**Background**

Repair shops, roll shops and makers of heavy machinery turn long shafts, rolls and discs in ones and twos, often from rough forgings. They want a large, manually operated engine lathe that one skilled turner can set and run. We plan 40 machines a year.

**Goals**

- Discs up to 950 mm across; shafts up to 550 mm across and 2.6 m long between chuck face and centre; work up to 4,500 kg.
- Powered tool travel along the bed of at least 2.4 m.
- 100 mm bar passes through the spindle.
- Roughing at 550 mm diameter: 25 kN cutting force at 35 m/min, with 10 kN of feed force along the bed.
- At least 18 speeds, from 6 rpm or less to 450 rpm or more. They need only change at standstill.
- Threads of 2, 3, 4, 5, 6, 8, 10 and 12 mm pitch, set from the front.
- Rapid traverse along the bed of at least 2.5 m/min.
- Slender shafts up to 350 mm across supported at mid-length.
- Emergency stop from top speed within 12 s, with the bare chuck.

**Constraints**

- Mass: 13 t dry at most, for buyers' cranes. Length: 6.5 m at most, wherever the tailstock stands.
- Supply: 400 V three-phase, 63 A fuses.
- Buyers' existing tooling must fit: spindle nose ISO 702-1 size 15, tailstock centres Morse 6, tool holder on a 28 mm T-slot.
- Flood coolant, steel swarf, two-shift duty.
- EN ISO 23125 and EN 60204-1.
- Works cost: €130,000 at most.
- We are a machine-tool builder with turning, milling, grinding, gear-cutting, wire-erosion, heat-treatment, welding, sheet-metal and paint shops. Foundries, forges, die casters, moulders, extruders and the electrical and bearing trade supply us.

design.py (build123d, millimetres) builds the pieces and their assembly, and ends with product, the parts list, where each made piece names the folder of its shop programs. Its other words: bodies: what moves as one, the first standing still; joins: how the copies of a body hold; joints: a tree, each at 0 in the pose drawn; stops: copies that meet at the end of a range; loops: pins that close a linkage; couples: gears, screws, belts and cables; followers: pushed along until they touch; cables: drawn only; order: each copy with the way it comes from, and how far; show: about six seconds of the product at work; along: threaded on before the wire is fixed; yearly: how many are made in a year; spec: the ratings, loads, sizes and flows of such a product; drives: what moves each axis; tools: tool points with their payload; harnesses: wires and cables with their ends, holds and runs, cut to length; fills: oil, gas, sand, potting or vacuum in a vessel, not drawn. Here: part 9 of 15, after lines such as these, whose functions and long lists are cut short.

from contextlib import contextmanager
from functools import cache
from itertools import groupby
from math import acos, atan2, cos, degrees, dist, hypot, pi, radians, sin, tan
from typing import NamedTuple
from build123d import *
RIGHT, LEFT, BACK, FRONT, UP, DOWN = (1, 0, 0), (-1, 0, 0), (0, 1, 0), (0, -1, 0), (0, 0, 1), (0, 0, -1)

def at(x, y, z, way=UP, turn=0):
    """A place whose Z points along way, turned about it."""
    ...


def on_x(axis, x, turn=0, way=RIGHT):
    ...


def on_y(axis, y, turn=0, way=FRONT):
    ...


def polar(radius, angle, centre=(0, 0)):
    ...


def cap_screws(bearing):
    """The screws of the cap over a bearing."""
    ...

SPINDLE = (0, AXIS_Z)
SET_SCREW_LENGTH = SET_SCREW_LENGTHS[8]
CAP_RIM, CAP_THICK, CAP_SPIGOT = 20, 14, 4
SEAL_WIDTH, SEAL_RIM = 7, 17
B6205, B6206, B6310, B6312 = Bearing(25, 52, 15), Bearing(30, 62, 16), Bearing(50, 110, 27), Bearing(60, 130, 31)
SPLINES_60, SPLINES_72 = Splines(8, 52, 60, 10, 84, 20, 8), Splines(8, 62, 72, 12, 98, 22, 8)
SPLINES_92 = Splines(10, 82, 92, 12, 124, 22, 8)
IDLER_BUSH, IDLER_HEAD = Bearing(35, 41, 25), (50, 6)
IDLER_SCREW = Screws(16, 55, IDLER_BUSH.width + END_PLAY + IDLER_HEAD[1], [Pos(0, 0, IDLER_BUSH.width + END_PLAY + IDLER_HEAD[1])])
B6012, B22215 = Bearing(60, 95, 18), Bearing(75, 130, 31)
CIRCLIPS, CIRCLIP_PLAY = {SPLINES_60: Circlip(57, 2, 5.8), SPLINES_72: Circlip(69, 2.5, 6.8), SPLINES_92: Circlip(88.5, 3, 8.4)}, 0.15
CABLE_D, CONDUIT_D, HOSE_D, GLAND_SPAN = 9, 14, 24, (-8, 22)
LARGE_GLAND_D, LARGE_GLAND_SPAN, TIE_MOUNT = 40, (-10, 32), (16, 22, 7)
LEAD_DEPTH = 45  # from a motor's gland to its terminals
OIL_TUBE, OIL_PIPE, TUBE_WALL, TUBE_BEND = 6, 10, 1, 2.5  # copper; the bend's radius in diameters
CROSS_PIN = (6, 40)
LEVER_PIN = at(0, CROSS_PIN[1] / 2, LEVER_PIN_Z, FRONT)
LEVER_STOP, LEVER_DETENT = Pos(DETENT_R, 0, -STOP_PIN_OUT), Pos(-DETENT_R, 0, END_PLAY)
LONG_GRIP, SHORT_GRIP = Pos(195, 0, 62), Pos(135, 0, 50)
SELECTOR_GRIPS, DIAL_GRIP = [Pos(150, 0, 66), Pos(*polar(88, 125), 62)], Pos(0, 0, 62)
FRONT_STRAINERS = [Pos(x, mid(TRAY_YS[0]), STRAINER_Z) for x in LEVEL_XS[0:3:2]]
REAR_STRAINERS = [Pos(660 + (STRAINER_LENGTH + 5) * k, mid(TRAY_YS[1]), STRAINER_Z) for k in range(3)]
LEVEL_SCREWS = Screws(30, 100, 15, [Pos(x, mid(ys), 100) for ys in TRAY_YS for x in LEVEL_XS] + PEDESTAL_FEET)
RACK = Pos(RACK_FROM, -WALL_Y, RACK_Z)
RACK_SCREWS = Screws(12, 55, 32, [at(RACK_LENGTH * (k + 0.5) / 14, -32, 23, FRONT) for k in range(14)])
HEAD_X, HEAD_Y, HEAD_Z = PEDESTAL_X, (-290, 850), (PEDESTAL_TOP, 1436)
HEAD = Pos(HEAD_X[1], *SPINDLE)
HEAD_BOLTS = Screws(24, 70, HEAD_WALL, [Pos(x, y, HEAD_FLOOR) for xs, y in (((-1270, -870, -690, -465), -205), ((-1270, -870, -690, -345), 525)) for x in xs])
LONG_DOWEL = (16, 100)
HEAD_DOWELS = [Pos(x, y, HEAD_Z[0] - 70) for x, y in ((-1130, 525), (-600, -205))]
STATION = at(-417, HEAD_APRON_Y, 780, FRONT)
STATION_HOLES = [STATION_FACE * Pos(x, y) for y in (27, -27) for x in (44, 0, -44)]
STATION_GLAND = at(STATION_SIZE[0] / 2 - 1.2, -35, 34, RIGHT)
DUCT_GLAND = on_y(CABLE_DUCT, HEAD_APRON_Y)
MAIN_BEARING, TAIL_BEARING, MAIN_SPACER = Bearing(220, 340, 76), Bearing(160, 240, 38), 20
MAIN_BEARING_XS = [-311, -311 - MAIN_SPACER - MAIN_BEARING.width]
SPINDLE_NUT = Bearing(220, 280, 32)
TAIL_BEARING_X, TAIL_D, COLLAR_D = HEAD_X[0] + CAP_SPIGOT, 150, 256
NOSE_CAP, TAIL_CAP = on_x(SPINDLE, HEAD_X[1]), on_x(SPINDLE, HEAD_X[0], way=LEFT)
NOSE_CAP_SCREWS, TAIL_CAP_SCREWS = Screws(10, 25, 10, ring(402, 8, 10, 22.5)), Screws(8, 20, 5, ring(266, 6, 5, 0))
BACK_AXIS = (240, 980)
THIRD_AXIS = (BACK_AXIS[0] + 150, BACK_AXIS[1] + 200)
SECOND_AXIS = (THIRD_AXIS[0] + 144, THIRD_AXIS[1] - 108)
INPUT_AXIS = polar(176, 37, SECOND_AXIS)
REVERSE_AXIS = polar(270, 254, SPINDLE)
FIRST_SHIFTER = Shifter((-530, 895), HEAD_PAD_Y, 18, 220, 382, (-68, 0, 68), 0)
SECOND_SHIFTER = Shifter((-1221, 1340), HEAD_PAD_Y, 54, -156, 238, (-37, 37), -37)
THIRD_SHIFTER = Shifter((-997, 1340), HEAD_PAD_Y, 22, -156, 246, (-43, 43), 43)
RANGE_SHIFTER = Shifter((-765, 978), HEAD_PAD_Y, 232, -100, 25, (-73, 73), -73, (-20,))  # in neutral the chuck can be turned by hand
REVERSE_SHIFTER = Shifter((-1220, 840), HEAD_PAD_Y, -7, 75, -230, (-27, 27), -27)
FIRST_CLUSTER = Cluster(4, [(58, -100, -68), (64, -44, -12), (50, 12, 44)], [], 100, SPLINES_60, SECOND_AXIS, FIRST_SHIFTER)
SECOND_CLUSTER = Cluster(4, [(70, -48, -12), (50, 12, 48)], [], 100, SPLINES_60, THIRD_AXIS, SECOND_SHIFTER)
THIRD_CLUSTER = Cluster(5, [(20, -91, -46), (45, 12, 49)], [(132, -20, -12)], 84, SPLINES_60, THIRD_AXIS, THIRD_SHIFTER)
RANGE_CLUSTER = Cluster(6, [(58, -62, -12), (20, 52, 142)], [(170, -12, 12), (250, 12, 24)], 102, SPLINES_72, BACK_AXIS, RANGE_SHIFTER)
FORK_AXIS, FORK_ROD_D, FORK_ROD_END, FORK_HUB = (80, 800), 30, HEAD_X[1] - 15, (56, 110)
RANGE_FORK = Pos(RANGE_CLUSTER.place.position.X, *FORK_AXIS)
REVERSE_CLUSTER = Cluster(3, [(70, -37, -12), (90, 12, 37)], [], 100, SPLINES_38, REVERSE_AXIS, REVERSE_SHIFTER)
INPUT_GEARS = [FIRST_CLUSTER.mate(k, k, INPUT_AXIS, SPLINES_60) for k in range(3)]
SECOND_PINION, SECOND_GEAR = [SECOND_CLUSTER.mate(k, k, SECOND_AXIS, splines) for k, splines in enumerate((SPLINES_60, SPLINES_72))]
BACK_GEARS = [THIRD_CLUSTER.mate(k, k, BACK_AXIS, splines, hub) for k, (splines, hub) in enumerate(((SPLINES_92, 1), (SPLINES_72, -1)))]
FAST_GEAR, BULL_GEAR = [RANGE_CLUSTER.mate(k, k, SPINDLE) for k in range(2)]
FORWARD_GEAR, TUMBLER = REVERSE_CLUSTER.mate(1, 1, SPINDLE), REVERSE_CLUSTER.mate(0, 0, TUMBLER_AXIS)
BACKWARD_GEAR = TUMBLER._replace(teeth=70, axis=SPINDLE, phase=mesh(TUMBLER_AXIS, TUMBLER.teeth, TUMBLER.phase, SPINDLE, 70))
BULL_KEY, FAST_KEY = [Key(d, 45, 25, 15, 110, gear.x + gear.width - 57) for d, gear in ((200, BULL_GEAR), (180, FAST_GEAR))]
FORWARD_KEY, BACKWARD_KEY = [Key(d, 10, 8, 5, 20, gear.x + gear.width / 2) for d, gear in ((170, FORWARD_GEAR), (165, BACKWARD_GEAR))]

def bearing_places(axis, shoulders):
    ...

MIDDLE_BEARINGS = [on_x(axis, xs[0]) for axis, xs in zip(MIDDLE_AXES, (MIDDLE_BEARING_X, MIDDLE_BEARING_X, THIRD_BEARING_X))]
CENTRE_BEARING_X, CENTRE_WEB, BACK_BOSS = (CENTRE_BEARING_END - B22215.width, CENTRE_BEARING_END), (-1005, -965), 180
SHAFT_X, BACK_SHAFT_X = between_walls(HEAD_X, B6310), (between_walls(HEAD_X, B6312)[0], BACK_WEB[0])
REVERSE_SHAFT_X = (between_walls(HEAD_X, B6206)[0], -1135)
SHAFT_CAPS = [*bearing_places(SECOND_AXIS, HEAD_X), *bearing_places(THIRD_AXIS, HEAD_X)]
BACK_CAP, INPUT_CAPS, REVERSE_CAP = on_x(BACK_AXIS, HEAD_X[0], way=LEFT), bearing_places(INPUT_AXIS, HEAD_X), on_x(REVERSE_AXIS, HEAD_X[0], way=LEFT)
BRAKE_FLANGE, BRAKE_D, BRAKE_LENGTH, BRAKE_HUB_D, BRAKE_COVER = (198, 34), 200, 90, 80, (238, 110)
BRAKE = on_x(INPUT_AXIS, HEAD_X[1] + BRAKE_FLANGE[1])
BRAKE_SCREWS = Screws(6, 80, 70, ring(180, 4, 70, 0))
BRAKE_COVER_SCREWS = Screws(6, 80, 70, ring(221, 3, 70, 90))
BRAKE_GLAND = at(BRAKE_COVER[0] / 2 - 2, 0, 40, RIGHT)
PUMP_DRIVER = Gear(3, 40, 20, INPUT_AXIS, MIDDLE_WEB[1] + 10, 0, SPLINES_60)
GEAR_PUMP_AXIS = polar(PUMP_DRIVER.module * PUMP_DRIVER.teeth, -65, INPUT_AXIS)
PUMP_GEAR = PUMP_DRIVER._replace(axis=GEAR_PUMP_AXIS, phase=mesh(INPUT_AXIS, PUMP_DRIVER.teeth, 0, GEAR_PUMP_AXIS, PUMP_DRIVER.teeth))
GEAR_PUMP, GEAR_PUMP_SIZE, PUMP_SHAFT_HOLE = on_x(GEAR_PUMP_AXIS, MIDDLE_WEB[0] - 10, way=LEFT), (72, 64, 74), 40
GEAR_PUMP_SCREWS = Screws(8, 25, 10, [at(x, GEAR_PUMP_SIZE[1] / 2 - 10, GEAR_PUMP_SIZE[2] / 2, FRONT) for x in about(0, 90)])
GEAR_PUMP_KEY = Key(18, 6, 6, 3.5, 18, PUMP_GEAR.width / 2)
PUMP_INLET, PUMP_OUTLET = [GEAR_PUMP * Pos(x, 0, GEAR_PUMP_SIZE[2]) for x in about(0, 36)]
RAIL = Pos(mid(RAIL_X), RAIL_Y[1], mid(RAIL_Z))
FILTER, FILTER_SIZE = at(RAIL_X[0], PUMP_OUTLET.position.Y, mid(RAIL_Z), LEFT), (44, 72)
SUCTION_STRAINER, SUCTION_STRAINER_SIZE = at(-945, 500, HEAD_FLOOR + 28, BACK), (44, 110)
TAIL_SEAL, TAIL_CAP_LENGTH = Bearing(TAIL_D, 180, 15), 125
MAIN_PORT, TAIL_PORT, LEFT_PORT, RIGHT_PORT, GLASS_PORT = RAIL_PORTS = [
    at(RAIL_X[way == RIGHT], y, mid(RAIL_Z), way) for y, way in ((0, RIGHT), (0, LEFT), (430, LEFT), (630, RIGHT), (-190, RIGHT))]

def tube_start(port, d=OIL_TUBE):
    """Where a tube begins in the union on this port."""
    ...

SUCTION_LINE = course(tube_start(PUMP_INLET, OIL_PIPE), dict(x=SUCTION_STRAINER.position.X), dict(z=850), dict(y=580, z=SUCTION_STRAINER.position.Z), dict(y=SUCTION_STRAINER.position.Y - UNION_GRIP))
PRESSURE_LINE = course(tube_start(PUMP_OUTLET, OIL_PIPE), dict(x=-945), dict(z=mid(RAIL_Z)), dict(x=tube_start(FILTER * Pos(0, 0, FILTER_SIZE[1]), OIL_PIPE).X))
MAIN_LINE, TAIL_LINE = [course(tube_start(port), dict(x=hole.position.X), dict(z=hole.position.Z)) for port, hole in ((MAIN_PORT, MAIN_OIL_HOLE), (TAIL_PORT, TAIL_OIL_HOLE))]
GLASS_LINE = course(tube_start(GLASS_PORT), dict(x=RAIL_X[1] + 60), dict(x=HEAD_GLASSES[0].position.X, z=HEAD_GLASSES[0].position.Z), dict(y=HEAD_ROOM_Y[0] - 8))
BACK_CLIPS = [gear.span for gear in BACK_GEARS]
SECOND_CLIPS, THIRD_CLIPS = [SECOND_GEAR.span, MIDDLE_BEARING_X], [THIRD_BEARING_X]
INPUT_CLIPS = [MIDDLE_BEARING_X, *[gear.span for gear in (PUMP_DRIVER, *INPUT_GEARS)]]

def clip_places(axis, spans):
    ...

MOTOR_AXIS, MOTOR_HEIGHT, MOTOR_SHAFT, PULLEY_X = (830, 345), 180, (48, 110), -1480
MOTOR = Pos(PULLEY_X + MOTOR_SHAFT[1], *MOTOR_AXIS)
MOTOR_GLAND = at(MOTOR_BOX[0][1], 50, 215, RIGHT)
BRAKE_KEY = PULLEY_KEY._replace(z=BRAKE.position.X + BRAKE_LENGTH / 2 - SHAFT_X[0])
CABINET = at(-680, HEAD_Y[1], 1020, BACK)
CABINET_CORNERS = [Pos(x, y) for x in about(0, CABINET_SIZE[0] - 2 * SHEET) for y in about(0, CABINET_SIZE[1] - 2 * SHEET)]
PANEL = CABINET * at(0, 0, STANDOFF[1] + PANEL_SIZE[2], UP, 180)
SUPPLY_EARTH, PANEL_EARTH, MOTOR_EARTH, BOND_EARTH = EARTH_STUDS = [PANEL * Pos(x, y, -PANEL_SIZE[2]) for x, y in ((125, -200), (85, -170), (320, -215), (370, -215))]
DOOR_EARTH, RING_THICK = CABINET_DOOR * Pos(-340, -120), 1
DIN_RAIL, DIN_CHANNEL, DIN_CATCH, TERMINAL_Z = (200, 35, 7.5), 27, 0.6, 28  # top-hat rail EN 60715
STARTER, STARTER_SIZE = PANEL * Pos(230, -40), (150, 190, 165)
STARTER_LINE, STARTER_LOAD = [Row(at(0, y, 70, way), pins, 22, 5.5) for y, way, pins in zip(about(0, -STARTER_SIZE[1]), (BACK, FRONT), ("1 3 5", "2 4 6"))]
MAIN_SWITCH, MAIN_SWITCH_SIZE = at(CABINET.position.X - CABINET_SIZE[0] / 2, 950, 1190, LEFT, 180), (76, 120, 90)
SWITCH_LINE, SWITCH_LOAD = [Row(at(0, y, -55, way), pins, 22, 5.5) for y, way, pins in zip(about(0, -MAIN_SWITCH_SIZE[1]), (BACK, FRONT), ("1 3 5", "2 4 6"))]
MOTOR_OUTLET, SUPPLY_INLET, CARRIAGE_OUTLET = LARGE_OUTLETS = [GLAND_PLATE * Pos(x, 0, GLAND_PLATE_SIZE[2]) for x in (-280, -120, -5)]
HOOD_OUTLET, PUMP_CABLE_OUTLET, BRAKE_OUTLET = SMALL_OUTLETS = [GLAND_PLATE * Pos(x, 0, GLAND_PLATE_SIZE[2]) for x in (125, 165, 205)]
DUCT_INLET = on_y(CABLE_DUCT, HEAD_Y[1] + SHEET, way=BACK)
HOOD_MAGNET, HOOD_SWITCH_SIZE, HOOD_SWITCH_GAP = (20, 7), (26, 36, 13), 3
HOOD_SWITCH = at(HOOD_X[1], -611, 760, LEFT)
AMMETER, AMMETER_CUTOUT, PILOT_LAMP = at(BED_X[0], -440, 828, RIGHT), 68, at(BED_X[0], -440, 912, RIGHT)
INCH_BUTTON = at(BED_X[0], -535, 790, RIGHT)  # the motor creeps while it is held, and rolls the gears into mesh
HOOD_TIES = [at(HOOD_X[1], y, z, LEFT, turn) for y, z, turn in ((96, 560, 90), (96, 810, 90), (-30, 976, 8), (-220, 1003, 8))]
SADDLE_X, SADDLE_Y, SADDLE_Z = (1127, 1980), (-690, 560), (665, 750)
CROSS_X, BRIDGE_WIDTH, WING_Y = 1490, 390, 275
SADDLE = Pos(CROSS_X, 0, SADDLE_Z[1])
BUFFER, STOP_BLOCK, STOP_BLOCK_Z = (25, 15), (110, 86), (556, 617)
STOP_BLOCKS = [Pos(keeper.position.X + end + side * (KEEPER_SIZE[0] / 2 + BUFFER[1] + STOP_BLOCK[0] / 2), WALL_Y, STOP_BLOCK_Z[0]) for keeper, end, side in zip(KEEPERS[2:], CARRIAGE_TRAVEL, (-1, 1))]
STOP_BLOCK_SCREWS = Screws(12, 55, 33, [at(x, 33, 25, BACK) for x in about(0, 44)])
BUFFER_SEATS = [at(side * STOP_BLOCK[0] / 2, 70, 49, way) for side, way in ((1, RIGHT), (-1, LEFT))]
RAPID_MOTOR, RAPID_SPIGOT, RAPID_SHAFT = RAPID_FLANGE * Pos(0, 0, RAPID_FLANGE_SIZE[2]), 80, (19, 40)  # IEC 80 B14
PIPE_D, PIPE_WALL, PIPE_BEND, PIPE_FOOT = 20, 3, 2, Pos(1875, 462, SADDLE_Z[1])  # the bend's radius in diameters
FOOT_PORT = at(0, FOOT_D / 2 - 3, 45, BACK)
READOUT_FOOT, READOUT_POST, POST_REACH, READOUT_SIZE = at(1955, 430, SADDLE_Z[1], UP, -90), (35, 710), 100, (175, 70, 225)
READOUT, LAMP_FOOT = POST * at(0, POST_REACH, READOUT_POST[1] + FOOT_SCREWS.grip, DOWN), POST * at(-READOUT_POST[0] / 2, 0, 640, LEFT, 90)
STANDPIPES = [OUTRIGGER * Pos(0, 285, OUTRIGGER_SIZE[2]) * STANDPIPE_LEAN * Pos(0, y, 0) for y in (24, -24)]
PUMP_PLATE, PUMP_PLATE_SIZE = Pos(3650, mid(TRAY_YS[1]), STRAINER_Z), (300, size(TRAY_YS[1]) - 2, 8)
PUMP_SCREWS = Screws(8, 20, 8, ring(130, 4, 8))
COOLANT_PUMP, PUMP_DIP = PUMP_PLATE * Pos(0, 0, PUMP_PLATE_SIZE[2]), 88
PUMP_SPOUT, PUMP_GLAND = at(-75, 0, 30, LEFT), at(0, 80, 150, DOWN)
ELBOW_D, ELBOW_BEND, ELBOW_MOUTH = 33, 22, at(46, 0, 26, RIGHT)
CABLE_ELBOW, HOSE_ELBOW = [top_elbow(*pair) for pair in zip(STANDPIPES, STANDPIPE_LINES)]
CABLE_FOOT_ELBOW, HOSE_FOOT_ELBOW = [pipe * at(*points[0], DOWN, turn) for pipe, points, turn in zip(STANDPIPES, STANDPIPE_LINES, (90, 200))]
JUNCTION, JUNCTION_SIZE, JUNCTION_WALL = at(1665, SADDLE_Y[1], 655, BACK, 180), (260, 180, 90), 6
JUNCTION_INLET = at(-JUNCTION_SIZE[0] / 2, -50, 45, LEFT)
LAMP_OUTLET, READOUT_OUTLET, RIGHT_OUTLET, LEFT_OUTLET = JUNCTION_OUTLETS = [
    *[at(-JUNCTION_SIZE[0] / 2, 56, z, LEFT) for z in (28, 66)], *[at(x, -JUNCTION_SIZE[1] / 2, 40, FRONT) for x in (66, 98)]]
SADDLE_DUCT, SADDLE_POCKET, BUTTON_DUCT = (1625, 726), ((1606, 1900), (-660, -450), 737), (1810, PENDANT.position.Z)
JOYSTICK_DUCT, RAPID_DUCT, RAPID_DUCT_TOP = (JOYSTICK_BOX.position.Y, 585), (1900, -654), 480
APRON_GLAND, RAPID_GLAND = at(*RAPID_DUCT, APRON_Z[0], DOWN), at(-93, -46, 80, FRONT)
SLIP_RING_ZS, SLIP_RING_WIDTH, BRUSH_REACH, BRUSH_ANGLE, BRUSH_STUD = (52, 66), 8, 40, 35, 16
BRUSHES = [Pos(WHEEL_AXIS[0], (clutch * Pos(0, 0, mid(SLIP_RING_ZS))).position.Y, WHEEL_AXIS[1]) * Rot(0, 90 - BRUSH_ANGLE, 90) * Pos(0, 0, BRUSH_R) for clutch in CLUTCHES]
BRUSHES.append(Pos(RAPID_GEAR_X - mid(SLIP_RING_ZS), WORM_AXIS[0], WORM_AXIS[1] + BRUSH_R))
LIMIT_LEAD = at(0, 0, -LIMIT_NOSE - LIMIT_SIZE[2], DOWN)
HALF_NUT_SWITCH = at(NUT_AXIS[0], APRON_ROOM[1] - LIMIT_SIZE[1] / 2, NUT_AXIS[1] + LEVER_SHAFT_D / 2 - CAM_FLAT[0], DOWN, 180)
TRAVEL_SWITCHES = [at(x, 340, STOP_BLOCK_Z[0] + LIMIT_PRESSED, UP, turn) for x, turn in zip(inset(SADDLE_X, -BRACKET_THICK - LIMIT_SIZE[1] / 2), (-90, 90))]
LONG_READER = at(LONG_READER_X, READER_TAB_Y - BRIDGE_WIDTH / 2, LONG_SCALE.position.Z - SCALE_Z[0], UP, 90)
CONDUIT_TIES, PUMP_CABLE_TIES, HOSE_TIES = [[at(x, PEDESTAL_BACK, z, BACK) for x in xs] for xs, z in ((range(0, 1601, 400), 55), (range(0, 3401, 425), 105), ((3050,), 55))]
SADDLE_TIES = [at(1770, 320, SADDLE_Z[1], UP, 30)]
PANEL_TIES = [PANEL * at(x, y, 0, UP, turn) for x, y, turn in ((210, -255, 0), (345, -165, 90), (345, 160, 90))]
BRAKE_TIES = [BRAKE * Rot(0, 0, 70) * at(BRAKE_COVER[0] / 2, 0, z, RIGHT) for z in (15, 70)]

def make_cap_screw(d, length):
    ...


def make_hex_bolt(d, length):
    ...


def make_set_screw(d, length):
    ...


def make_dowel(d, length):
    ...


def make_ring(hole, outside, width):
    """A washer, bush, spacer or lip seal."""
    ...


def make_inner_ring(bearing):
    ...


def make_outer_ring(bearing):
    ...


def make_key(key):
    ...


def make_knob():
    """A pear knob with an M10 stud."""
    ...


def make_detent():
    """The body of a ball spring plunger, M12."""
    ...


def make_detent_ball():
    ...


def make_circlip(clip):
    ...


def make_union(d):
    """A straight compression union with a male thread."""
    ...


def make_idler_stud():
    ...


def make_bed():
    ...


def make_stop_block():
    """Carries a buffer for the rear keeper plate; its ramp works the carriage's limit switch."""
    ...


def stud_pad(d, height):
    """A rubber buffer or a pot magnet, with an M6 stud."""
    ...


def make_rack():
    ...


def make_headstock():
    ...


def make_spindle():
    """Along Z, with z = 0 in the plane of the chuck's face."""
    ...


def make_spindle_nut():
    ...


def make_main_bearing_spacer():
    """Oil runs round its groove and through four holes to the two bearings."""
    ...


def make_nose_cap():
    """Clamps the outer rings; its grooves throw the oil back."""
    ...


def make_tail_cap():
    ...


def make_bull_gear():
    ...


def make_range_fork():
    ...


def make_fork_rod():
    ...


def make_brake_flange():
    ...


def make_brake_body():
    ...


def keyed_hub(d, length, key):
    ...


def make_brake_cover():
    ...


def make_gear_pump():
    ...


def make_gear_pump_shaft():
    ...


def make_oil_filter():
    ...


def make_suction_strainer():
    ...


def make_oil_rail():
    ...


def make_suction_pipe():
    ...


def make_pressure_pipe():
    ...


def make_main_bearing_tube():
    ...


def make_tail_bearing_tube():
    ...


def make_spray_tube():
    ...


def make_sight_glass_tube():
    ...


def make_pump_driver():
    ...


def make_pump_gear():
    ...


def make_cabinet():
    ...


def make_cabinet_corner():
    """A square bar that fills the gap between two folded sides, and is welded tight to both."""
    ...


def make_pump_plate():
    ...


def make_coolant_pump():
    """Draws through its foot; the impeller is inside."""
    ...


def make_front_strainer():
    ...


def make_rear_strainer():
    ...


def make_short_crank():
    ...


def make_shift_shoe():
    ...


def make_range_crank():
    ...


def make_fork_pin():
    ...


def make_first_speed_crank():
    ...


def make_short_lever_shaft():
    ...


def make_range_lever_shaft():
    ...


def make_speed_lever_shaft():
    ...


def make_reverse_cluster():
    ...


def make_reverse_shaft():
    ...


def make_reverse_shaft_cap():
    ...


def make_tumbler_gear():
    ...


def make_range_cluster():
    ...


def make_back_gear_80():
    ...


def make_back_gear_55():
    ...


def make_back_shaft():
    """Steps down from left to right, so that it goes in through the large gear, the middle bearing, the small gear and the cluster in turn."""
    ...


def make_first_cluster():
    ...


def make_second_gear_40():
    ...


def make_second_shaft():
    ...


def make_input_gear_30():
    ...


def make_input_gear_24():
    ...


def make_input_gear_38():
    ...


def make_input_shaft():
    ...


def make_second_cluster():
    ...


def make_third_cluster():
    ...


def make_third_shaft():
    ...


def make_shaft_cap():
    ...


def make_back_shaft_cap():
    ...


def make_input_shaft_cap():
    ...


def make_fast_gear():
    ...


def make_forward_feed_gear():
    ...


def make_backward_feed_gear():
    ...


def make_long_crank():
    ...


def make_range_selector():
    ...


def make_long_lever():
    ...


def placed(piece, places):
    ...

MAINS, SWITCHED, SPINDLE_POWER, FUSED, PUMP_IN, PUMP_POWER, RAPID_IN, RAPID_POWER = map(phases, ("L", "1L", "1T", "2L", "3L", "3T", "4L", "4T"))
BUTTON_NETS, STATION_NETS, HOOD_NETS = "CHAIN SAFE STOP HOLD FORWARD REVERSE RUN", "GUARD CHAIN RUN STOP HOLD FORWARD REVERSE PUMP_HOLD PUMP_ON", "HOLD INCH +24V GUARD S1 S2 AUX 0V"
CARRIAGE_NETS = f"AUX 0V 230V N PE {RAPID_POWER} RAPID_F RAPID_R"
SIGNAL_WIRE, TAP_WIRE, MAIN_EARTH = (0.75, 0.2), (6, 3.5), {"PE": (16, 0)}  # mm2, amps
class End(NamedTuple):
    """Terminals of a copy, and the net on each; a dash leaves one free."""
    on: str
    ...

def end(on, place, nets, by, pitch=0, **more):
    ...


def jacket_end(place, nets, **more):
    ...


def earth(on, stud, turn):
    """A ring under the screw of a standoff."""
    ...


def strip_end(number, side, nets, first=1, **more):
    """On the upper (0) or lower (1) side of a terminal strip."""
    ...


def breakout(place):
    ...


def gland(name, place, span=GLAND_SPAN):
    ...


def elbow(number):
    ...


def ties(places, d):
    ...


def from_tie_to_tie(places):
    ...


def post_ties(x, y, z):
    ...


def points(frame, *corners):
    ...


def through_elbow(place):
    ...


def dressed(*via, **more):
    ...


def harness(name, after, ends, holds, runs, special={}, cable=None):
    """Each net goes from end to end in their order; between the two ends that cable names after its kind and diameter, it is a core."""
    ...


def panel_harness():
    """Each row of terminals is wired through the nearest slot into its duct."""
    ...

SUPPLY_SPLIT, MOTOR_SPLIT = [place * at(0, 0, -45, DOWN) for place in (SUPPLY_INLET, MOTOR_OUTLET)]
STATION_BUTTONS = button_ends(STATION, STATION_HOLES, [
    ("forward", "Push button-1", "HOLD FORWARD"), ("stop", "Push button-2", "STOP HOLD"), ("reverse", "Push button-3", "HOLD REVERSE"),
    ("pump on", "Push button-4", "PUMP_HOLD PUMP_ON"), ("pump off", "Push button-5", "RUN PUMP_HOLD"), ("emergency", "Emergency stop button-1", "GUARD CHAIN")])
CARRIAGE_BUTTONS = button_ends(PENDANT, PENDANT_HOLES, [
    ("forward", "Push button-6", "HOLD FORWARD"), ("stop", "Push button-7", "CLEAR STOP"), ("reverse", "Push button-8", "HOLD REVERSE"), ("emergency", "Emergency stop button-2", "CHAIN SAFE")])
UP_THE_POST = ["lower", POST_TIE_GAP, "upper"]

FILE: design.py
READER_LEAD, READOUT_SOCKETS = at(BRIDGE_WIDTH / 2 + 7, 37.5, 4, BACK), [READOUT * at(x, -READOUT_SIZE[1] / 2, -40, FRONT) for x in (0, 45)]
SCALE_CABLE = ("8x0.14 screened cable", 6, "reader", "readout")

HARNESSES = [
    panel_harness(),
    harness("Supply", "Main switch handle-1",
            {"shop": end(None, at(SUPPLY_INLET.position.X, 1200, HOSE_D / 2, FRONT), f"{MAINS} PE", "open"), "split": jacket_end(SUPPLY_SPLIT, f"{MAINS} PE"),
             "switch": End("Main switch-1", SWITCH_LINE.on(MAIN_SWITCH), MAINS), "earth": earth("Standoff-7", SUPPLY_EARTH, -90)},
            {"gland": gland("Large gland-2", SUPPLY_INLET, LARGE_GLAND_SPAN), **ties(PANEL_TIES, 17)},
            [["shop", 820, "gland", 56, "split", 135, "earth"],
             dressed("split", 182, *points(PANEL, (70, -245, 71), (165, -255, 16)), "tie 1", 216, *points(PANEL, (345, -255, 16)), "tie 2", 325, "tie 3",
                     269, *points(PANEL, (345, 300, 16), (395, 300, 81)), "switch", cover="sleeve")],
            MAIN_EARTH, ("4x16 rubber cable", HOSE_D, "shop", "split")),
    harness("Starter feed", "Main switch handle-1",
            {"switch": End("Main switch-1", SWITCH_LOAD.on(MAIN_SWITCH), SWITCHED), "starter": End("Spindle starter-1", STARTER_LINE.on(STARTER), SWITCHED)}, {},
            [dressed("switch", 345, *points(PANEL, (395, 40, 81), (330, 40, 76), (325, 125, 70), (230, 125, 70)), "starter")]),
    harness("Main motor", "Large gland-4",
            {"motor": end("Main motor-1", MOTOR * MOTOR_GLAND * Pos(0, 0, -LEAD_DEPTH), f"{SPINDLE_POWER} PE", "lead"), "split": jacket_end(MOTOR_SPLIT, f"{SPINDLE_POWER} PE"),
             "starter": End("Spindle starter-1", STARTER_LOAD.on(STARTER), SPINDLE_POWER), "earth": earth("Standoff-9", MOTOR_EARTH, 180)},
            {"box": gland("Large gland-4", MOTOR * MOTOR_GLAND, LARGE_GLAND_SPAN), "gland": gland("Large gland-1", MOTOR_OUTLET, LARGE_GLAND_SPAN)},
            [["motor", 56, "box", 245, "gland", 56, "split", 150, "starter"], ["split", 145, "earth"]], MAIN_EARTH, ("4x16 rubber cable", HOSE_D, "motor", "split")),
    harness("Door bond", "@cabinet door", {"panel": earth("Standoff-10", BOND_EARTH, 90), "door": earth("Standoff-11", DOOR_EARTH, 180)}, {}, [["panel", 355, "door"]], {"PE": (6, 0)}),
    harness("Button station", "Main switch handle-1", {"strip": strip_end(1, 1, STATION_NETS), **STATION_BUTTONS},
            {"cabinet": gland("Conduit gland-3", DUCT_INLET), "duct": gland("Conduit gland-2", DUCT_GLAND), "box": gland("Conduit gland-1", STATION * STATION_GLAND),
             **{f"pair {k}": breakout(STATION * at(hole.position.X + 5, -14, 10, LEFT)) for k, hole in enumerate(STATION_HOLES[:3])}},
            [dressed("strip", 297, *points(PANEL, (-310, -260, TERMINAL_Z), (-390, -260, 35), (-390, -130, 35)), "cabinet"),
             {"via": ["cabinet", 1162, "duct", 230, (-265, -365, 830), "box"], "cover": "white conduit 10"}, ["box", 55, "pair 0", 46, "pair 1", 46, "pair 2"],
             *[[f"pair {k % 3}", 40, name] for k, name in enumerate(STATION_BUTTONS)]]),
    harness("Brake", "Main switch handle-1", {"strip": strip_end(1, 1, "BRAKE 0V", 11), "brake": end("Brake body-1", BRAKE * at(BRAKE_D / 2, 0, BRAKE_GLAND.position.Z, RIGHT), "BRAKE 0V", "lead")},
            {"gland": gland("Cable gland-4", BRAKE_OUTLET), "cover": gland("Cable gland-1", BRAKE * BRAKE_GLAND), **ties(BRAKE_TIES, CABLE_D)},
            [["strip", 145, "gland", 1130, (-425, 940, 610), (-180, 900, 610), *points(BRAKE, (150, -110, 12), (120, 85, 12)), "tie 1",
              955, *points(BRAKE, *[(*polar(150, 70 + 45 * k, (0, -22)), 20 + 8 * k) for k in range(1, 8)]), "tie 2",
              1010, *points(BRAKE, (-115, 85, 75), (-155, -30, 80), (-100, -150, 80), (20, -190, 70), (210, -120, 50), (210, 0, 40)), "cover", 24, "brake"]],
            cable=("2x1.5 white rubber cable", CABLE_D, "strip", "brake")),
    harness("Coolant pump", "Main switch handle-1",
            {"strip": strip_end(2, 1, f"{PUMP_POWER} PE"), "pump": end("Coolant pump-1", COOLANT_PUMP * PUMP_GLAND * Pos(0, 0, -LEAD_DEPTH), f"{PUMP_POWER} PE", "lead")},
            {"gland": gland("Cable gland-3", PUMP_CABLE_OUTLET), **ties(PUMP_CABLE_TIES, CABLE_D), "box": gland("Cable gland-5", COOLANT_PUMP * PUMP_GLAND)},
            [["strip", 145, "gland", 1030, (-400, 800, 200), *from_tie_to_tie(PUMP_CABLE_TIES), 390, (3600, 615, 150), "box", 52, "pump"]], cable=("4x1.5 cable", CABLE_D, "strip", "pump")),
    harness("Hood", "Cap screw-76",
            {"strip": strip_end(2, 1, HOOD_NETS, 5), "split": jacket_end(HOOD_TIES[-1] * at(-60, 0, TIE_MOUNT[2] + CABLE_D / 2, LEFT), HOOD_NETS),
             "lamp": end("Pilot lamp-1", PILOT_LAMP * at(0, 0, -40, DOWN), "AUX 0V", "screw", 8), "ammeter": end("Ammeter-1", AMMETER * at(0, 0, -45, DOWN), "S1 S2", "screw", 16),
             "switch": end("Hood switch-1", HOOD_SWITCH * at(0, -HOOD_SWITCH_SIZE[1] / 2, 8, FRONT), "+24V GUARD", "lead"),
             "inch": end("Push button-9", INCH_BUTTON * at(0, 0, -40, DOWN), "HOLD INCH", "screw", 8)},
            {"gland": gland("Cable gland-2", HOOD_OUTLET), **ties(HOOD_TIES, CABLE_D), "fork": breakout(at(-1410, -440, 945, DOWN))},
            [["strip", 145, "gland", 1800, (-505, 940, 600), (-560, 690, 570), (-920, 690, 570), (-920, 500, 570), (-1240, 30, 420), (-1400, 30, 420), (-1364, 96, 500),
              "tie 1", 251, "tie 2", 232, (-1364, 75, 925), "tie 3", 193, "tie 4", 60, "split"], dressed("split", 187, (-1400, -400, 985), "fork"), ["lamp", 50, "fork", 140, "ammeter"], dressed("fork", 212, (-1410, -535, 880), "inch"),
             dressed("fork", 274, (-1400, -500, 910), (-1360, -611, 850), "switch")], cable=("8x0.75 cable", CABLE_D, "strip", "split")),
    harness("Carriage", "Cable gland-9",
            {"buttons": strip_end(3, 1, BUTTON_NETS, 6), "loads": strip_end(4, 1, CARRIAGE_NETS), "box loads": strip_end(5, 1, CARRIAGE_NETS), "box buttons": strip_end(6, 1, BUTTON_NETS)},
            {"fork": breakout(CARRIAGE_OUTLET * at(0, 0, -35, DOWN)), "gland": gland("Large gland-3", CARRIAGE_OUTLET, LARGE_GLAND_SPAN), **ties(CONDUIT_TIES, HOSE_D), "top": elbow(1), "foot": elbow(3),
             "box": gland("Large gland-5", JUNCTION * JUNCTION_INLET, LARGE_GLAND_SPAN), "box fork": breakout(JUNCTION * at(-70, -68, 42, RIGHT))},
            [{"via": ["buttons", 110, "fork", 115, "loads"], "cover": "sleeve"}, {"via": ["fork", 48, "gland"], "cover": "sleeve"},
             {"via": ["gland", 1250, (-520, 850, 130), *from_tie_to_tie(CONDUIT_TIES), 2900, (2350, 850, 20), (2300, 950, 500), "top"], "cover": "grey conduit 18"},
             dressed("top", 993, *through_elbow(CABLE_ELBOW), *points(STANDPIPES[0], (-4, 33, 660), (0, 0, 627)), *through_elbow(CABLE_FOOT_ELBOW)[::-1], "foot", cover="sleeve"),
             {"via": ["foot", 239, "box"], "cover": "grey conduit 18"}, {"via": ["box", 80, "box fork", 56, "box loads"], "cover": "sleeve"}, ["box fork", 150, *points(JUNCTION, (20, -72, 40)), "box buttons"]]),
    harness("Apron", "Conduit gland-5",
            {"loads": strip_end(5, 0, f"{RAPID_POWER} RAPID_F RAPID_R PE 0V", 6), "controls": strip_end(6, 0, BUTTON_NETS.replace("RUN", "- - - - CLEAR")), **CARRIAGE_BUTTONS,
             "half nut": end("Limit switch-3", HALF_NUT_SWITCH * LIMIT_LEAD, "CLEAR FEED", "screw", 8),
             "joystick": end("Joystick box-1", on_x(JOYSTICK_DUCT, SADDLE_X[1], way=LEFT), "FEED LONG CROSS ROD RAPID_F RAPID_R", "screw"),
             **{net.lower(): end(f"Brush holder-{k + 1}", BRUSHES[k] * Pos(0, 0, BRUSH_STUD), f"{net} 0V", "screw", 8) for k, net in enumerate(("LONG", "CROSS", "ROD"))},
             "motor": end("Rapid motor-1", RAPID_MOTOR * RAPID_GLAND * Pos(0, 0, -LEAD_DEPTH), f"{RAPID_POWER} PE", "lead")},
            {"box": breakout(JUNCTION * at(40, 71, 18, DOWN)), "pocket": breakout(at(1790, -560, 710, RIGHT)), "buttons": breakout(on_y(BUTTON_DUCT, SADDLE_Y[0] - 4)),
             "upper": breakout(at(1850, -560, 630, DOWN)), "lower": breakout(at(1850, -560, 535, DOWN)), "apron": gland("Conduit gland-4", APRON_GLAND), "gland": gland("Conduit gland-5", RAPID_MOTOR * RAPID_GLAND)},
            [["loads", 85, "box", 55, "controls"], dressed("box", 1256, (SADDLE_DUCT[0], -490, SADDLE_DUCT[1]), (1720, -560, 710), "pocket", cover="sleeve"),
             ["pocket", 190, (1850, -590, 700), (BUTTON_DUCT[0], -640, BUTTON_DUCT[1]), "buttons"], *[["buttons", length, name] for name, length in zip(CARRIAGE_BUTTONS, (85, 38, 38, 95))],
             {"via": ["pocket", 110, "upper", 100, "lower"], "cover": "ties"}, ["half nut", 160, "upper", 150, "joystick"], ["long", 125, "lower", 135, "cross"], ["lower", 150, "rod"],
             dressed("lower", 410, (*RAPID_DUCT, 510), "apron"), {"via": ["apron", 332, (1990, -662, 120), "gland"], "cover": "conduit 10"}, ["gland", 53, "motor"]]),
    *[harness(f"{side} limit", "Cable gland-9", {"strip": strip_end(6, 1, nets, first), "switch": end(f"Limit switch-{k + 1}", TRAVEL_SWITCHES[k] * LIMIT_LEAD, nets, "lead")},
              {"gland": gland(f"Cable gland-{9 - k}", JUNCTION * outlet)}, [["strip", 70, "gland", length, "switch"]], cable=("2x1.5 cable", CABLE_D, "strip", "switch"))
      for k, (side, nets, first, outlet, length) in enumerate((("Left", "MID CLEAR", 10, LEFT_OUTLET, 710), ("Right", "RUN MID", 8, RIGHT_OUTLET, 640)))],

    harness("Lamp", "Cable gland-9", {"strip": strip_end(5, 0, "AUX 0V"), "split": jacket_end(JUNCTION * LAMP_OUTLET * at(0, 0, -20, DOWN), "AUX 0V", body="carriage"),
                                      "lamp": end("Work lamp-1", LAMP_FOOT * at(11, 0, 28, RIGHT), "AUX 0V", "lead")},
            {"gland": gland("Cable gland-6", JUNCTION * LAMP_OUTLET), **post_ties(-22, 0, 190)},
            [["strip", 65, "split", 27, "gland", 500, (1990, 560, 700), (2020, 490, 790), *UP_THE_POST, 148, "lamp"]], cable=("2x1.5 cable", CABLE_D, "split", "lamp")),
    harness("Readout", "Cable gland-9", {"strip": strip_end(5, 0, "230V N PE", 3), "split": jacket_end(JUNCTION * READOUT_OUTLET * at(0, 0, -20, DOWN), "230V N PE", body="carriage"),
                                         "readout": end("Readout-1", READOUT * Pos(-66, 0, 0), "230V N PE", "lead")},
            {"gland": gland("Cable gland-7", JUNCTION * READOUT_OUTLET), **post_ties(-11, 22, 170)},
            [{"via": ["strip", 90, "split"], "cover": "sleeve"}, ["split", 27, "gland", 520, (2010, 600, 700), (2044, 510, 800), *UP_THE_POST, 285, "readout"]], cable=("3x1.5 cable", CABLE_D, "split", "readout")),
    harness("Cross scale", "Cable gland-9", {"reader": end("Scale reader-1", SADDLE * READER_LEAD, "", "lead"), "readout": end("Readout-1", READOUT_SOCKETS[0], "", "D-sub 9", keyed="marked X")},
            {**ties(SADDLE_TIES, SCALE_CABLE[1]), **post_ties(2, 20.5, 150)},
            [["reader", 305, "tie 1", 430, (1960, 480, 790), *UP_THE_POST, 455, (2055, 660, 1440), "readout"]], cable=SCALE_CABLE),
    harness("Long scale", "Cable gland-9", {"reader": end("Scale reader-2", LONG_READER * READER_LEAD, "", "lead"), "readout": end("Readout-1", READOUT_SOCKETS[1], "", "D-sub 9", keyed="marked Z")},
            post_ties(12, 20.5, 130), [["reader", 660, (1850, 380, 490), (2050, 500, 660), *UP_THE_POST, 475, (2100, 660, 1440), "readout"]], cable=SCALE_CABLE),
]

# Coolant hoses, as the body, point and way at each place: from the pump to the standpipe with slack for the whole travel, and from there to the pipe's foot
HOSES = [[("frame", COOLANT_PUMP * PUMP_SPOUT), ("frame", at(3330, 625, 155, (-2, 1, -0.5))), ("frame", HOSE_TIES[0] * at(0, 0, TIE_MOUNT[2] + HOSE_D / 2, LEFT)), ("frame", at(2250, 770, HOSE_D / 2 + 3, LEFT)),
          ("frame", at(1700, 860, 90, (-3, 0.5, 2))), ("carriage", at(1680, 930, 750, (0.3, 0, 1))), ("carriage", HOSE_ELBOW * ELBOW_MOUTH * at(0, 0, 0, DOWN))],
         [("carriage", place) for place in (HOSE_FOOT_ELBOW * ELBOW_MOUTH, at(1745, 730, 785, (0.3, -1, 0.4)), PIPE_FOOT * FOOT_PORT * at(0, 0, 0, DOWN))]]

if __name__ == "__main__":
    assembly = Compound(children=[
        # Bed
        Location() * make_bed(),  # Bed
        *placed(make_hex_bolt(*LEVEL_SCREWS[:2]), LEVEL_SCREWS.places),  # Levelling screw
        *placed(make_front_strainer(), FRONT_STRAINERS),  # Front strainer
        *placed(make_rear_strainer(), REAR_STRAINERS),  # Rear strainer
        PUMP_PLATE * make_pump_plate(),  # Pump plate
        COOLANT_PUMP * make_coolant_pump(),  # Coolant pump
        *placed(make_cap_screw(*PUMP_SCREWS[:2]), PUMP_SCREWS.on(PUMP_PLATE * Pos(0, 0, PUMP_PLATE_SIZE[2])).places),  # Cap screw
        RACK * make_rack(),  # Rack
        *placed(make_cap_screw(*RACK_SCREWS[:2]), RACK_SCREWS.on(RACK).places),  # Screw M12x55
        *placed(make_stop_block(), STOP_BLOCKS),  # Stop block
        *placed(make_cap_screw(*STOP_BLOCK_SCREWS[:2]), STOP_BLOCK_SCREWS.on(*STOP_BLOCKS).places),  # Screw M12x55
        *placed(stud_pad(*BUFFER), [place * seat for place, seat in zip(STOP_BLOCKS, BUFFER_SEATS)]),  # Buffer
        # Headstock
        *placed(make_dowel(*LONG_DOWEL), HEAD_DOWELS),  # Dowel 16x100
        HEAD * make_headstock(),  # Headstock
        CABINET * make_cabinet(),  # Cabinet
        *placed(make_cabinet_corner(), [CABINET * place for place in CABINET_CORNERS]),  # Cabinet corner
        *placed(make_hex_bolt(*HEAD_BOLTS[:2]), HEAD_BOLTS.places),  # Headstock bolt
        REVERSE_SHIFTER.crank_place * make_short_crank(),  # Short crank
        REVERSE_SHIFTER.shoe_place * make_shift_shoe(),  # Shift shoe
        RANGE_SHIFTER.crank_place * make_range_crank(),  # Range crank
        RANGE_SHIFTER.shoe_place * make_fork_pin(),  # Fork pin
        FIRST_SHIFTER.crank_place * make_first_speed_crank(),  # First speed crank
        FIRST_SHIFTER.shoe_place * make_shift_shoe(),  # Shift shoe
        REVERSE_SHIFTER.place * make_short_lever_shaft(),  # Short lever shaft
        RANGE_SHIFTER.place * make_range_lever_shaft(),  # Range lever shaft
        FIRST_SHIFTER.place * make_speed_lever_shaft(),  # Speed lever shaft
        REVERSE_CLUSTER.place * make_reverse_cluster(),  # Reverse cluster
        on_x(REVERSE_AXIS, REVERSE_SHAFT_X[1]) * make_inner_ring(B6206),  # Bearing 6206 inner ring
        on_x(REVERSE_AXIS, REVERSE_SHAFT_X[1]) * make_outer_ring(B6206),  # Bearing 6206 outer ring
        on_x(REVERSE_AXIS, REVERSE_SHAFT_X[0]) * make_reverse_shaft(),  # Reverse shaft
        on_x(REVERSE_AXIS, REVERSE_SHAFT_X[0], way=LEFT) * make_inner_ring(B6206),  # Bearing 6206 inner ring
        on_x(REVERSE_AXIS, REVERSE_SHAFT_X[0], way=LEFT) * make_outer_ring(B6206),  # Bearing 6206 outer ring
        REVERSE_CAP * make_reverse_shaft_cap(),  # Reverse shaft cap
        *placed(make_cap_screw(*cap_screws(B6206)[:2]), cap_screws(B6206).on(REVERSE_CAP).places),  # Cap screw
        TUMBLER.place * make_tumbler_gear(),  # Tumbler gear
        TUMBLER.place * make_ring(*IDLER_BUSH),  # Idler bush
        TUMBLER.place * make_idler_stud(),  # Idler stud
        *placed(make_cap_screw(*IDLER_SCREW[:2]), IDLER_SCREW.on(TUMBLER.place).places),  # Screw M16x55
        RANGE_FORK * make_range_fork(),  # Range fork
        on_x(FORK_AXIS, HEAD_X[0]) * make_fork_rod(),  # Fork rod
        RANGE_CLUSTER.place * make_range_cluster(),  # Range cluster
        BACK_GEARS[0].place * make_back_gear_80(),  # Back gear 80
        BACK_GEARS[1].place * make_back_gear_55(),  # Back gear 55
        on_x(BACK_AXIS, BACK_SHAFT_X[0]) * make_back_shaft(),  # Back shaft
        bearing_places(BACK_AXIS, BACK_SHAFT_X)[0] * make_inner_ring(B6312),  # Bearing 6312 inner ring
        bearing_places(BACK_AXIS, BACK_SHAFT_X)[0] * make_outer_ring(B6312),  # Bearing 6312 outer ring
        bearing_places(BACK_AXIS, BACK_SHAFT_X)[1] * make_inner_ring(B6312),  # Bearing 6312 inner ring
        bearing_places(BACK_AXIS, BACK_SHAFT_X)[1] * make_outer_ring(B6312),  # Bearing 6312 outer ring
        on_x(BACK_AXIS, CENTRE_BEARING_X[0]) * make_inner_ring(B22215),  # Bearing 22215 inner ring
        on_x(BACK_AXIS, CENTRE_BEARING_X[0]) * make_outer_ring(B22215),  # Bearing 22215 outer ring
        *placed(make_set_screw(8, SET_SCREW_LENGTH), [gear.screw_place for gear in BACK_GEARS]),  # Set screw M8
        FIRST_CLUSTER.place * make_first_cluster(),  # First cluster
        SECOND_GEAR.place * make_second_gear_40(),  # Second gear 40
        on_x(SECOND_AXIS, SHAFT_X[0], SECOND_PINION.phase) * make_second_shaft(),  # Second shaft
        bearing_places(SECOND_AXIS, SHAFT_X)[0] * make_inner_ring(B6310),  # Bearing 6310 inner ring
        bearing_places(SECOND_AXIS, SHAFT_X)[0] * make_outer_ring(B6310),  # Bearing 6310 outer ring
        bearing_places(SECOND_AXIS, SHAFT_X)[1] * make_inner_ring(B6310),  # Bearing 6310 inner ring
        bearing_places(SECOND_AXIS, SHAFT_X)[1] * make_outer_ring(B6310),  # Bearing 6310 outer ring
        *placed(make_set_screw(8, SET_SCREW_LENGTH), [gear.screw_place for gear in [SECOND_GEAR]]),  # Set screw M8
        INPUT_GEARS[0].place * make_input_gear_30(),  # Input gear 30
        INPUT_GEARS[1].place * make_input_gear_24(),  # Input gear 24
        INPUT_GEARS[2].place * make_input_gear_38(),  # Input gear 38
        on_x(INPUT_AXIS, SHAFT_X[0]) * make_input_shaft(),  # Input shaft
        bearing_places(INPUT_AXIS, SHAFT_X)[0] * make_inner_ring(B6310),  # Bearing 6310 inner ring
        bearing_places(INPUT_AXIS, SHAFT_X)[0] * make_outer_ring(B6310),  # Bearing 6310 outer ring
        bearing_places(INPUT_AXIS, SHAFT_X)[1] * make_inner_ring(B6310),  # Bearing 6310 inner ring
        bearing_places(INPUT_AXIS, SHAFT_X)[1] * make_outer_ring(B6310),  # Bearing 6310 outer ring
        *placed(make_set_screw(8, SET_SCREW_LENGTH), [gear.screw_place for gear in INPUT_GEARS]),  # Set screw M8
        SECOND_CLUSTER.place * make_second_cluster(),  # Second cluster
        THIRD_CLUSTER.place * make_third_cluster(),  # Third cluster
        on_x(THIRD_AXIS, SHAFT_X[0]) * make_third_shaft(),  # Third shaft
        bearing_places(THIRD_AXIS, SHAFT_X)[0] * make_inner_ring(B6310),  # Bearing 6310 inner ring
        bearing_places(THIRD_AXIS, SHAFT_X)[0] * make_outer_ring(B6310),  # Bearing 6310 outer ring
        bearing_places(THIRD_AXIS, SHAFT_X)[1] * make_inner_ring(B6310),  # Bearing 6310 inner ring
        bearing_places(THIRD_AXIS, SHAFT_X)[1] * make_outer_ring(B6310),  # Bearing 6310 outer ring
        *placed(make_shaft_cap(), SHAFT_CAPS),  # Shaft cap
        *placed(make_cap_screw(*cap_screws(B6310)[:2]), cap_screws(B6310).on(*SHAFT_CAPS).places),  # Cap screw
        BACK_CAP * make_back_shaft_cap(),  # Back shaft cap
        *placed(make_cap_screw(*cap_screws(B6312)[:2]), cap_screws(B6312).on(BACK_CAP).places),  # Cap screw
        INPUT_CAPS[0] * make_input_shaft_cap(),  # Input shaft cap
        *placed(make_cap_screw(*cap_screws(B6310)[:2]), cap_screws(B6310).on(INPUT_CAPS[0]).places),  # Cap screw
        INPUT_CAPS[1] * make_brake_flange(),  # Brake flange
        *placed(make_cap_screw(*cap_screws(B6310)[:2]), cap_screws(B6310).on(INPUT_CAPS[1]).places),  # Cap screw
        *placed(make_ring(MOTOR_SHAFT[0], MOTOR_SHAFT[0] + SEAL_RIM, SEAL_WIDTH), [cap * Pos(0, 0, CAP_THICK - SEAL_WIDTH) for cap in INPUT_CAPS]),  # Input seal
        on_x(INPUT_AXIS, SHAFT_X[0]) * BRAKE_KEY.place * make_key(BRAKE_KEY),  # Key 14x63
        BRAKE * make_brake_body(),  # Brake body
        BRAKE * Pos(0, 0, 2) * keyed_hub(BRAKE_HUB_D, BRAKE_LENGTH - 2, BRAKE_KEY),  # Brake hub
        *placed(make_cap_screw(*BRAKE_SCREWS[:2]), BRAKE_SCREWS.on(BRAKE).places),  # Screw M6x80
        BRAKE * make_brake_cover(),  # Brake cover
        *placed(make_cap_screw(*BRAKE_COVER_SCREWS[:2]), BRAKE_COVER_SCREWS.on(BRAKE).places),  # Screw M6x80
        # Spindle
        BULL_GEAR.place * make_bull_gear(),  # Bull gear
        FAST_GEAR.place * make_fast_gear(),  # Fast gear
        FORWARD_GEAR.place * make_forward_feed_gear(),  # Forward feed gear
        BACKWARD_GEAR.place * make_backward_feed_gear(),  # Backward feed gear
        on_x(SPINDLE, 0) * make_spindle(),  # Spindle
        on_x(SPINDLE, MAIN_BEARING_XS[0]) * make_inner_ring(MAIN_BEARING),  # Main bearing inner ring
        on_x(SPINDLE, MAIN_BEARING_XS[0]) * make_outer_ring(MAIN_BEARING),  # Main bearing outer ring
        on_x(SPINDLE, MAIN_BEARING_XS[0] - MAIN_SPACER) * make_main_bearing_spacer(),  # Main bearing spacer
        on_x(SPINDLE, MAIN_BEARING_XS[1]) * make_inner_ring(MAIN_BEARING),  # Main bearing inner ring
        on_x(SPINDLE, MAIN_BEARING_XS[1]) * make_outer_ring(MAIN_BEARING),  # Main bearing outer ring
        on_x(SPINDLE, MAIN_BEARING_XS[1] - SPINDLE_NUT.width) * make_spindle_nut(),  # Spindle nut
        on_x(SPINDLE, 0) * BULL_KEY.place * make_key(BULL_KEY),  # Key 45x110
        on_x(SPINDLE, 0) * FAST_KEY.place * make_key(FAST_KEY),  # Key 45x110
        on_x(SPINDLE, 0) * FORWARD_KEY.place * make_key(FORWARD_KEY),  # Key 10x20
        on_x(SPINDLE, 0) * BACKWARD_KEY.place * make_key(BACKWARD_KEY),  # Key 10x20
        NOSE_CAP * make_nose_cap(),  # Nose cap
        *placed(make_cap_screw(*NOSE_CAP_SCREWS[:2]), NOSE_CAP_SCREWS.on(NOSE_CAP).places),  # Screw M10x25
        on_x(SPINDLE, TAIL_BEARING_X) * make_inner_ring(TAIL_BEARING),  # Tail bearing inner ring
        on_x(SPINDLE, TAIL_BEARING_X) * make_outer_ring(TAIL_BEARING),  # Tail bearing outer ring
        TAIL_CAP * make_tail_cap(),  # Tail cap
        *placed(make_cap_screw(*TAIL_CAP_SCREWS[:2]), TAIL_CAP_SCREWS.on(TAIL_CAP).places),  # Cap screw
        TAIL_CAP * Pos(0, 0, TAIL_CAP_LENGTH - TAIL_SEAL.width) * make_ring(*TAIL_SEAL),  # Tail seal
        # Middle bearings, circlips and oil circuit
        *placed(make_inner_ring(B6012), MIDDLE_BEARINGS),  # Bearing 6012 inner ring
        *placed(make_outer_ring(B6012), MIDDLE_BEARINGS),  # Bearing 6012 outer ring
        *placed(make_circlip(CIRCLIPS[SPLINES_92]), clip_places(BACK_AXIS, BACK_CLIPS[:1])),  # Circlip 92
        *placed(make_circlip(CIRCLIPS[SPLINES_72]), clip_places(BACK_AXIS, BACK_CLIPS[1:]) + clip_places(SECOND_AXIS, SECOND_CLIPS[:1])),  # Circlip 72
        *placed(make_circlip(CIRCLIPS[SPLINES_60]), clip_places(SECOND_AXIS, SECOND_CLIPS[1:]) + clip_places(INPUT_AXIS, INPUT_CLIPS) + clip_places(THIRD_AXIS, THIRD_CLIPS)),  # Circlip 60
        PUMP_DRIVER.place * make_pump_driver(),  # Pump driver
        PUMP_DRIVER.screw_place * make_set_screw(8, SET_SCREW_LENGTH),  # Set screw M8
        GEAR_PUMP * make_gear_pump(),  # Gear pump
        on_x(GEAR_PUMP_AXIS, PUMP_GEAR.x) * make_gear_pump_shaft(),  # Gear pump shaft
        *placed(make_cap_screw(*GEAR_PUMP_SCREWS[:2]), GEAR_PUMP_SCREWS.on(GEAR_PUMP).places),  # Screw M8x25
        on_x(GEAR_PUMP_AXIS, PUMP_GEAR.x) * GEAR_PUMP_KEY.place * make_key(GEAR_PUMP_KEY),  # Key 6x18
        PUMP_GEAR.place * make_pump_gear(),  # Pump gear
        RAIL * make_oil_rail(),  # Oil rail
        FILTER * make_oil_filter(),  # Oil filter
        *placed(make_union(OIL_PIPE), [PUMP_INLET, PUMP_OUTLET, FILTER * Pos(0, 0, FILTER_SIZE[1])]),  # Pipe union
        *placed(make_union(OIL_TUBE), RAIL_PORTS),  # Tube union
        Pos(SUCTION_LINE[0]) * make_suction_pipe(),  # Suction pipe
        SUCTION_STRAINER * make_suction_strainer(),  # Suction strainer
        Pos(PRESSURE_LINE[0]) * make_pressure_pipe(),  # Pressure pipe
        Pos(MAIN_LINE[0]) * make_main_bearing_tube(),  # Main bearing tube
        Pos(TAIL_LINE[0]) * make_tail_bearing_tube(),  # Tail bearing tube
        Pos(tube_start(LEFT_PORT)) * Rot(0, 0, 180) * make_spray_tube(),  # Spray tube
        Pos(tube_start(RIGHT_PORT)) * make_spray_tube(),  # Spray tube
        Pos(GLASS_LINE[0]) * make_sight_glass_tube(),  # Sight glass tube
        # Headstock controls and lid
        SECOND_SHIFTER.crank_place * make_long_crank(),  # Long crank
        SECOND_SHIFTER.shoe_place * make_shift_shoe(),  # Shift shoe
        SECOND_SHIFTER.place * make_speed_lever_shaft(),  # Speed lever shaft
        THIRD_SHIFTER.crank_place * make_long_crank(),  # Long crank
        THIRD_SHIFTER.shoe_place * make_shift_shoe(),  # Shift shoe
        THIRD_SHIFTER.place * make_speed_lever_shaft(),  # Speed lever shaft
        RANGE_SHIFTER.place * make_range_selector(),  # Range selector
        RANGE_SHIFTER.place * LEVER_STOP * make_dowel(6, 16),  # Stop pin
        RANGE_SHIFTER.place * LEVER_PIN * make_dowel(*CROSS_PIN),  # Lever pin
        RANGE_SHIFTER.place * LEVER_DETENT * make_detent(),  # Detent
        RANGE_SHIFTER.place * LEVER_DETENT * make_detent_ball(),  # Detent ball
        *placed(make_knob(), [RANGE_SHIFTER.place * grip for grip in SELECTOR_GRIPS]),  # Knob
        FIRST_SHIFTER.place * make_long_lever(),  # Long lever
        FIRST_SHIFTER.place * LEVER_STOP * make_dowel(6, 16),  # Stop pin
        FIRST_SHIFTER.place * LEVER_PIN * make_dowel(*CROSS_PIN),  # Lever pin
        FIRST_SHIFTER.place * LEVER_DETENT * make_detent(),  # Detent
        FIRST_SHIFTER.place * LEVER_DETENT * make_detent_ball(),  # Detent ball
        FIRST_SHIFTER.place * LONG_GRIP * make_knob(),  # Knob
        SECOND_SHIFTER.place * make_long_lever(),  # Long lever
        SECOND_SHIFTER.place * LEVER_STOP * make_dowel(6, 16),  # Stop pin
        SECOND_SHIFTER.place * LEVER_PIN * make_dowel(*CROSS_PIN),  # Lever pin
        SECOND_SHIFTER.place * LEVER_DETENT * make_detent(),  # Detent
        SECOND_SHIFTER.place * LEVER_DETENT * make_detent_ball(),  # Detent ball
        SECOND_SHIFTER.place * LONG_GRIP * make_knob(),  # Knob
        THIRD_SHIFTER.place * make_long_lever(),  # Long lever
        THIRD_SHIFTER.place * LEVER_STOP * make_dowel(6, 16),  # Stop pin
        THIRD_SHIFTER.place * LEVER_PIN * make_dowel(*CROSS_PIN),  # Lever pin
        THIRD_SHIFTER.place * LEVER_DETENT * make_detent(),  # Detent
        THIRD_SHIFTER.place * LEVER_DETENT * make_detent_ball(),  # Detent ball
        THIRD_SHIFTER.place * LONG_GRIP * make_knob(),  # Knob
        REVERSE_SHIFTER.place * make_long_lever(),  # Long lever
        REVERSE_SHIFTER.place * LEVER_STOP * make_dowel(6, 16),  # Stop pin
        REVERSE_SHIFTER.place * LEVER_PIN * make_dowel(*CROSS_PIN),  # Lever pin
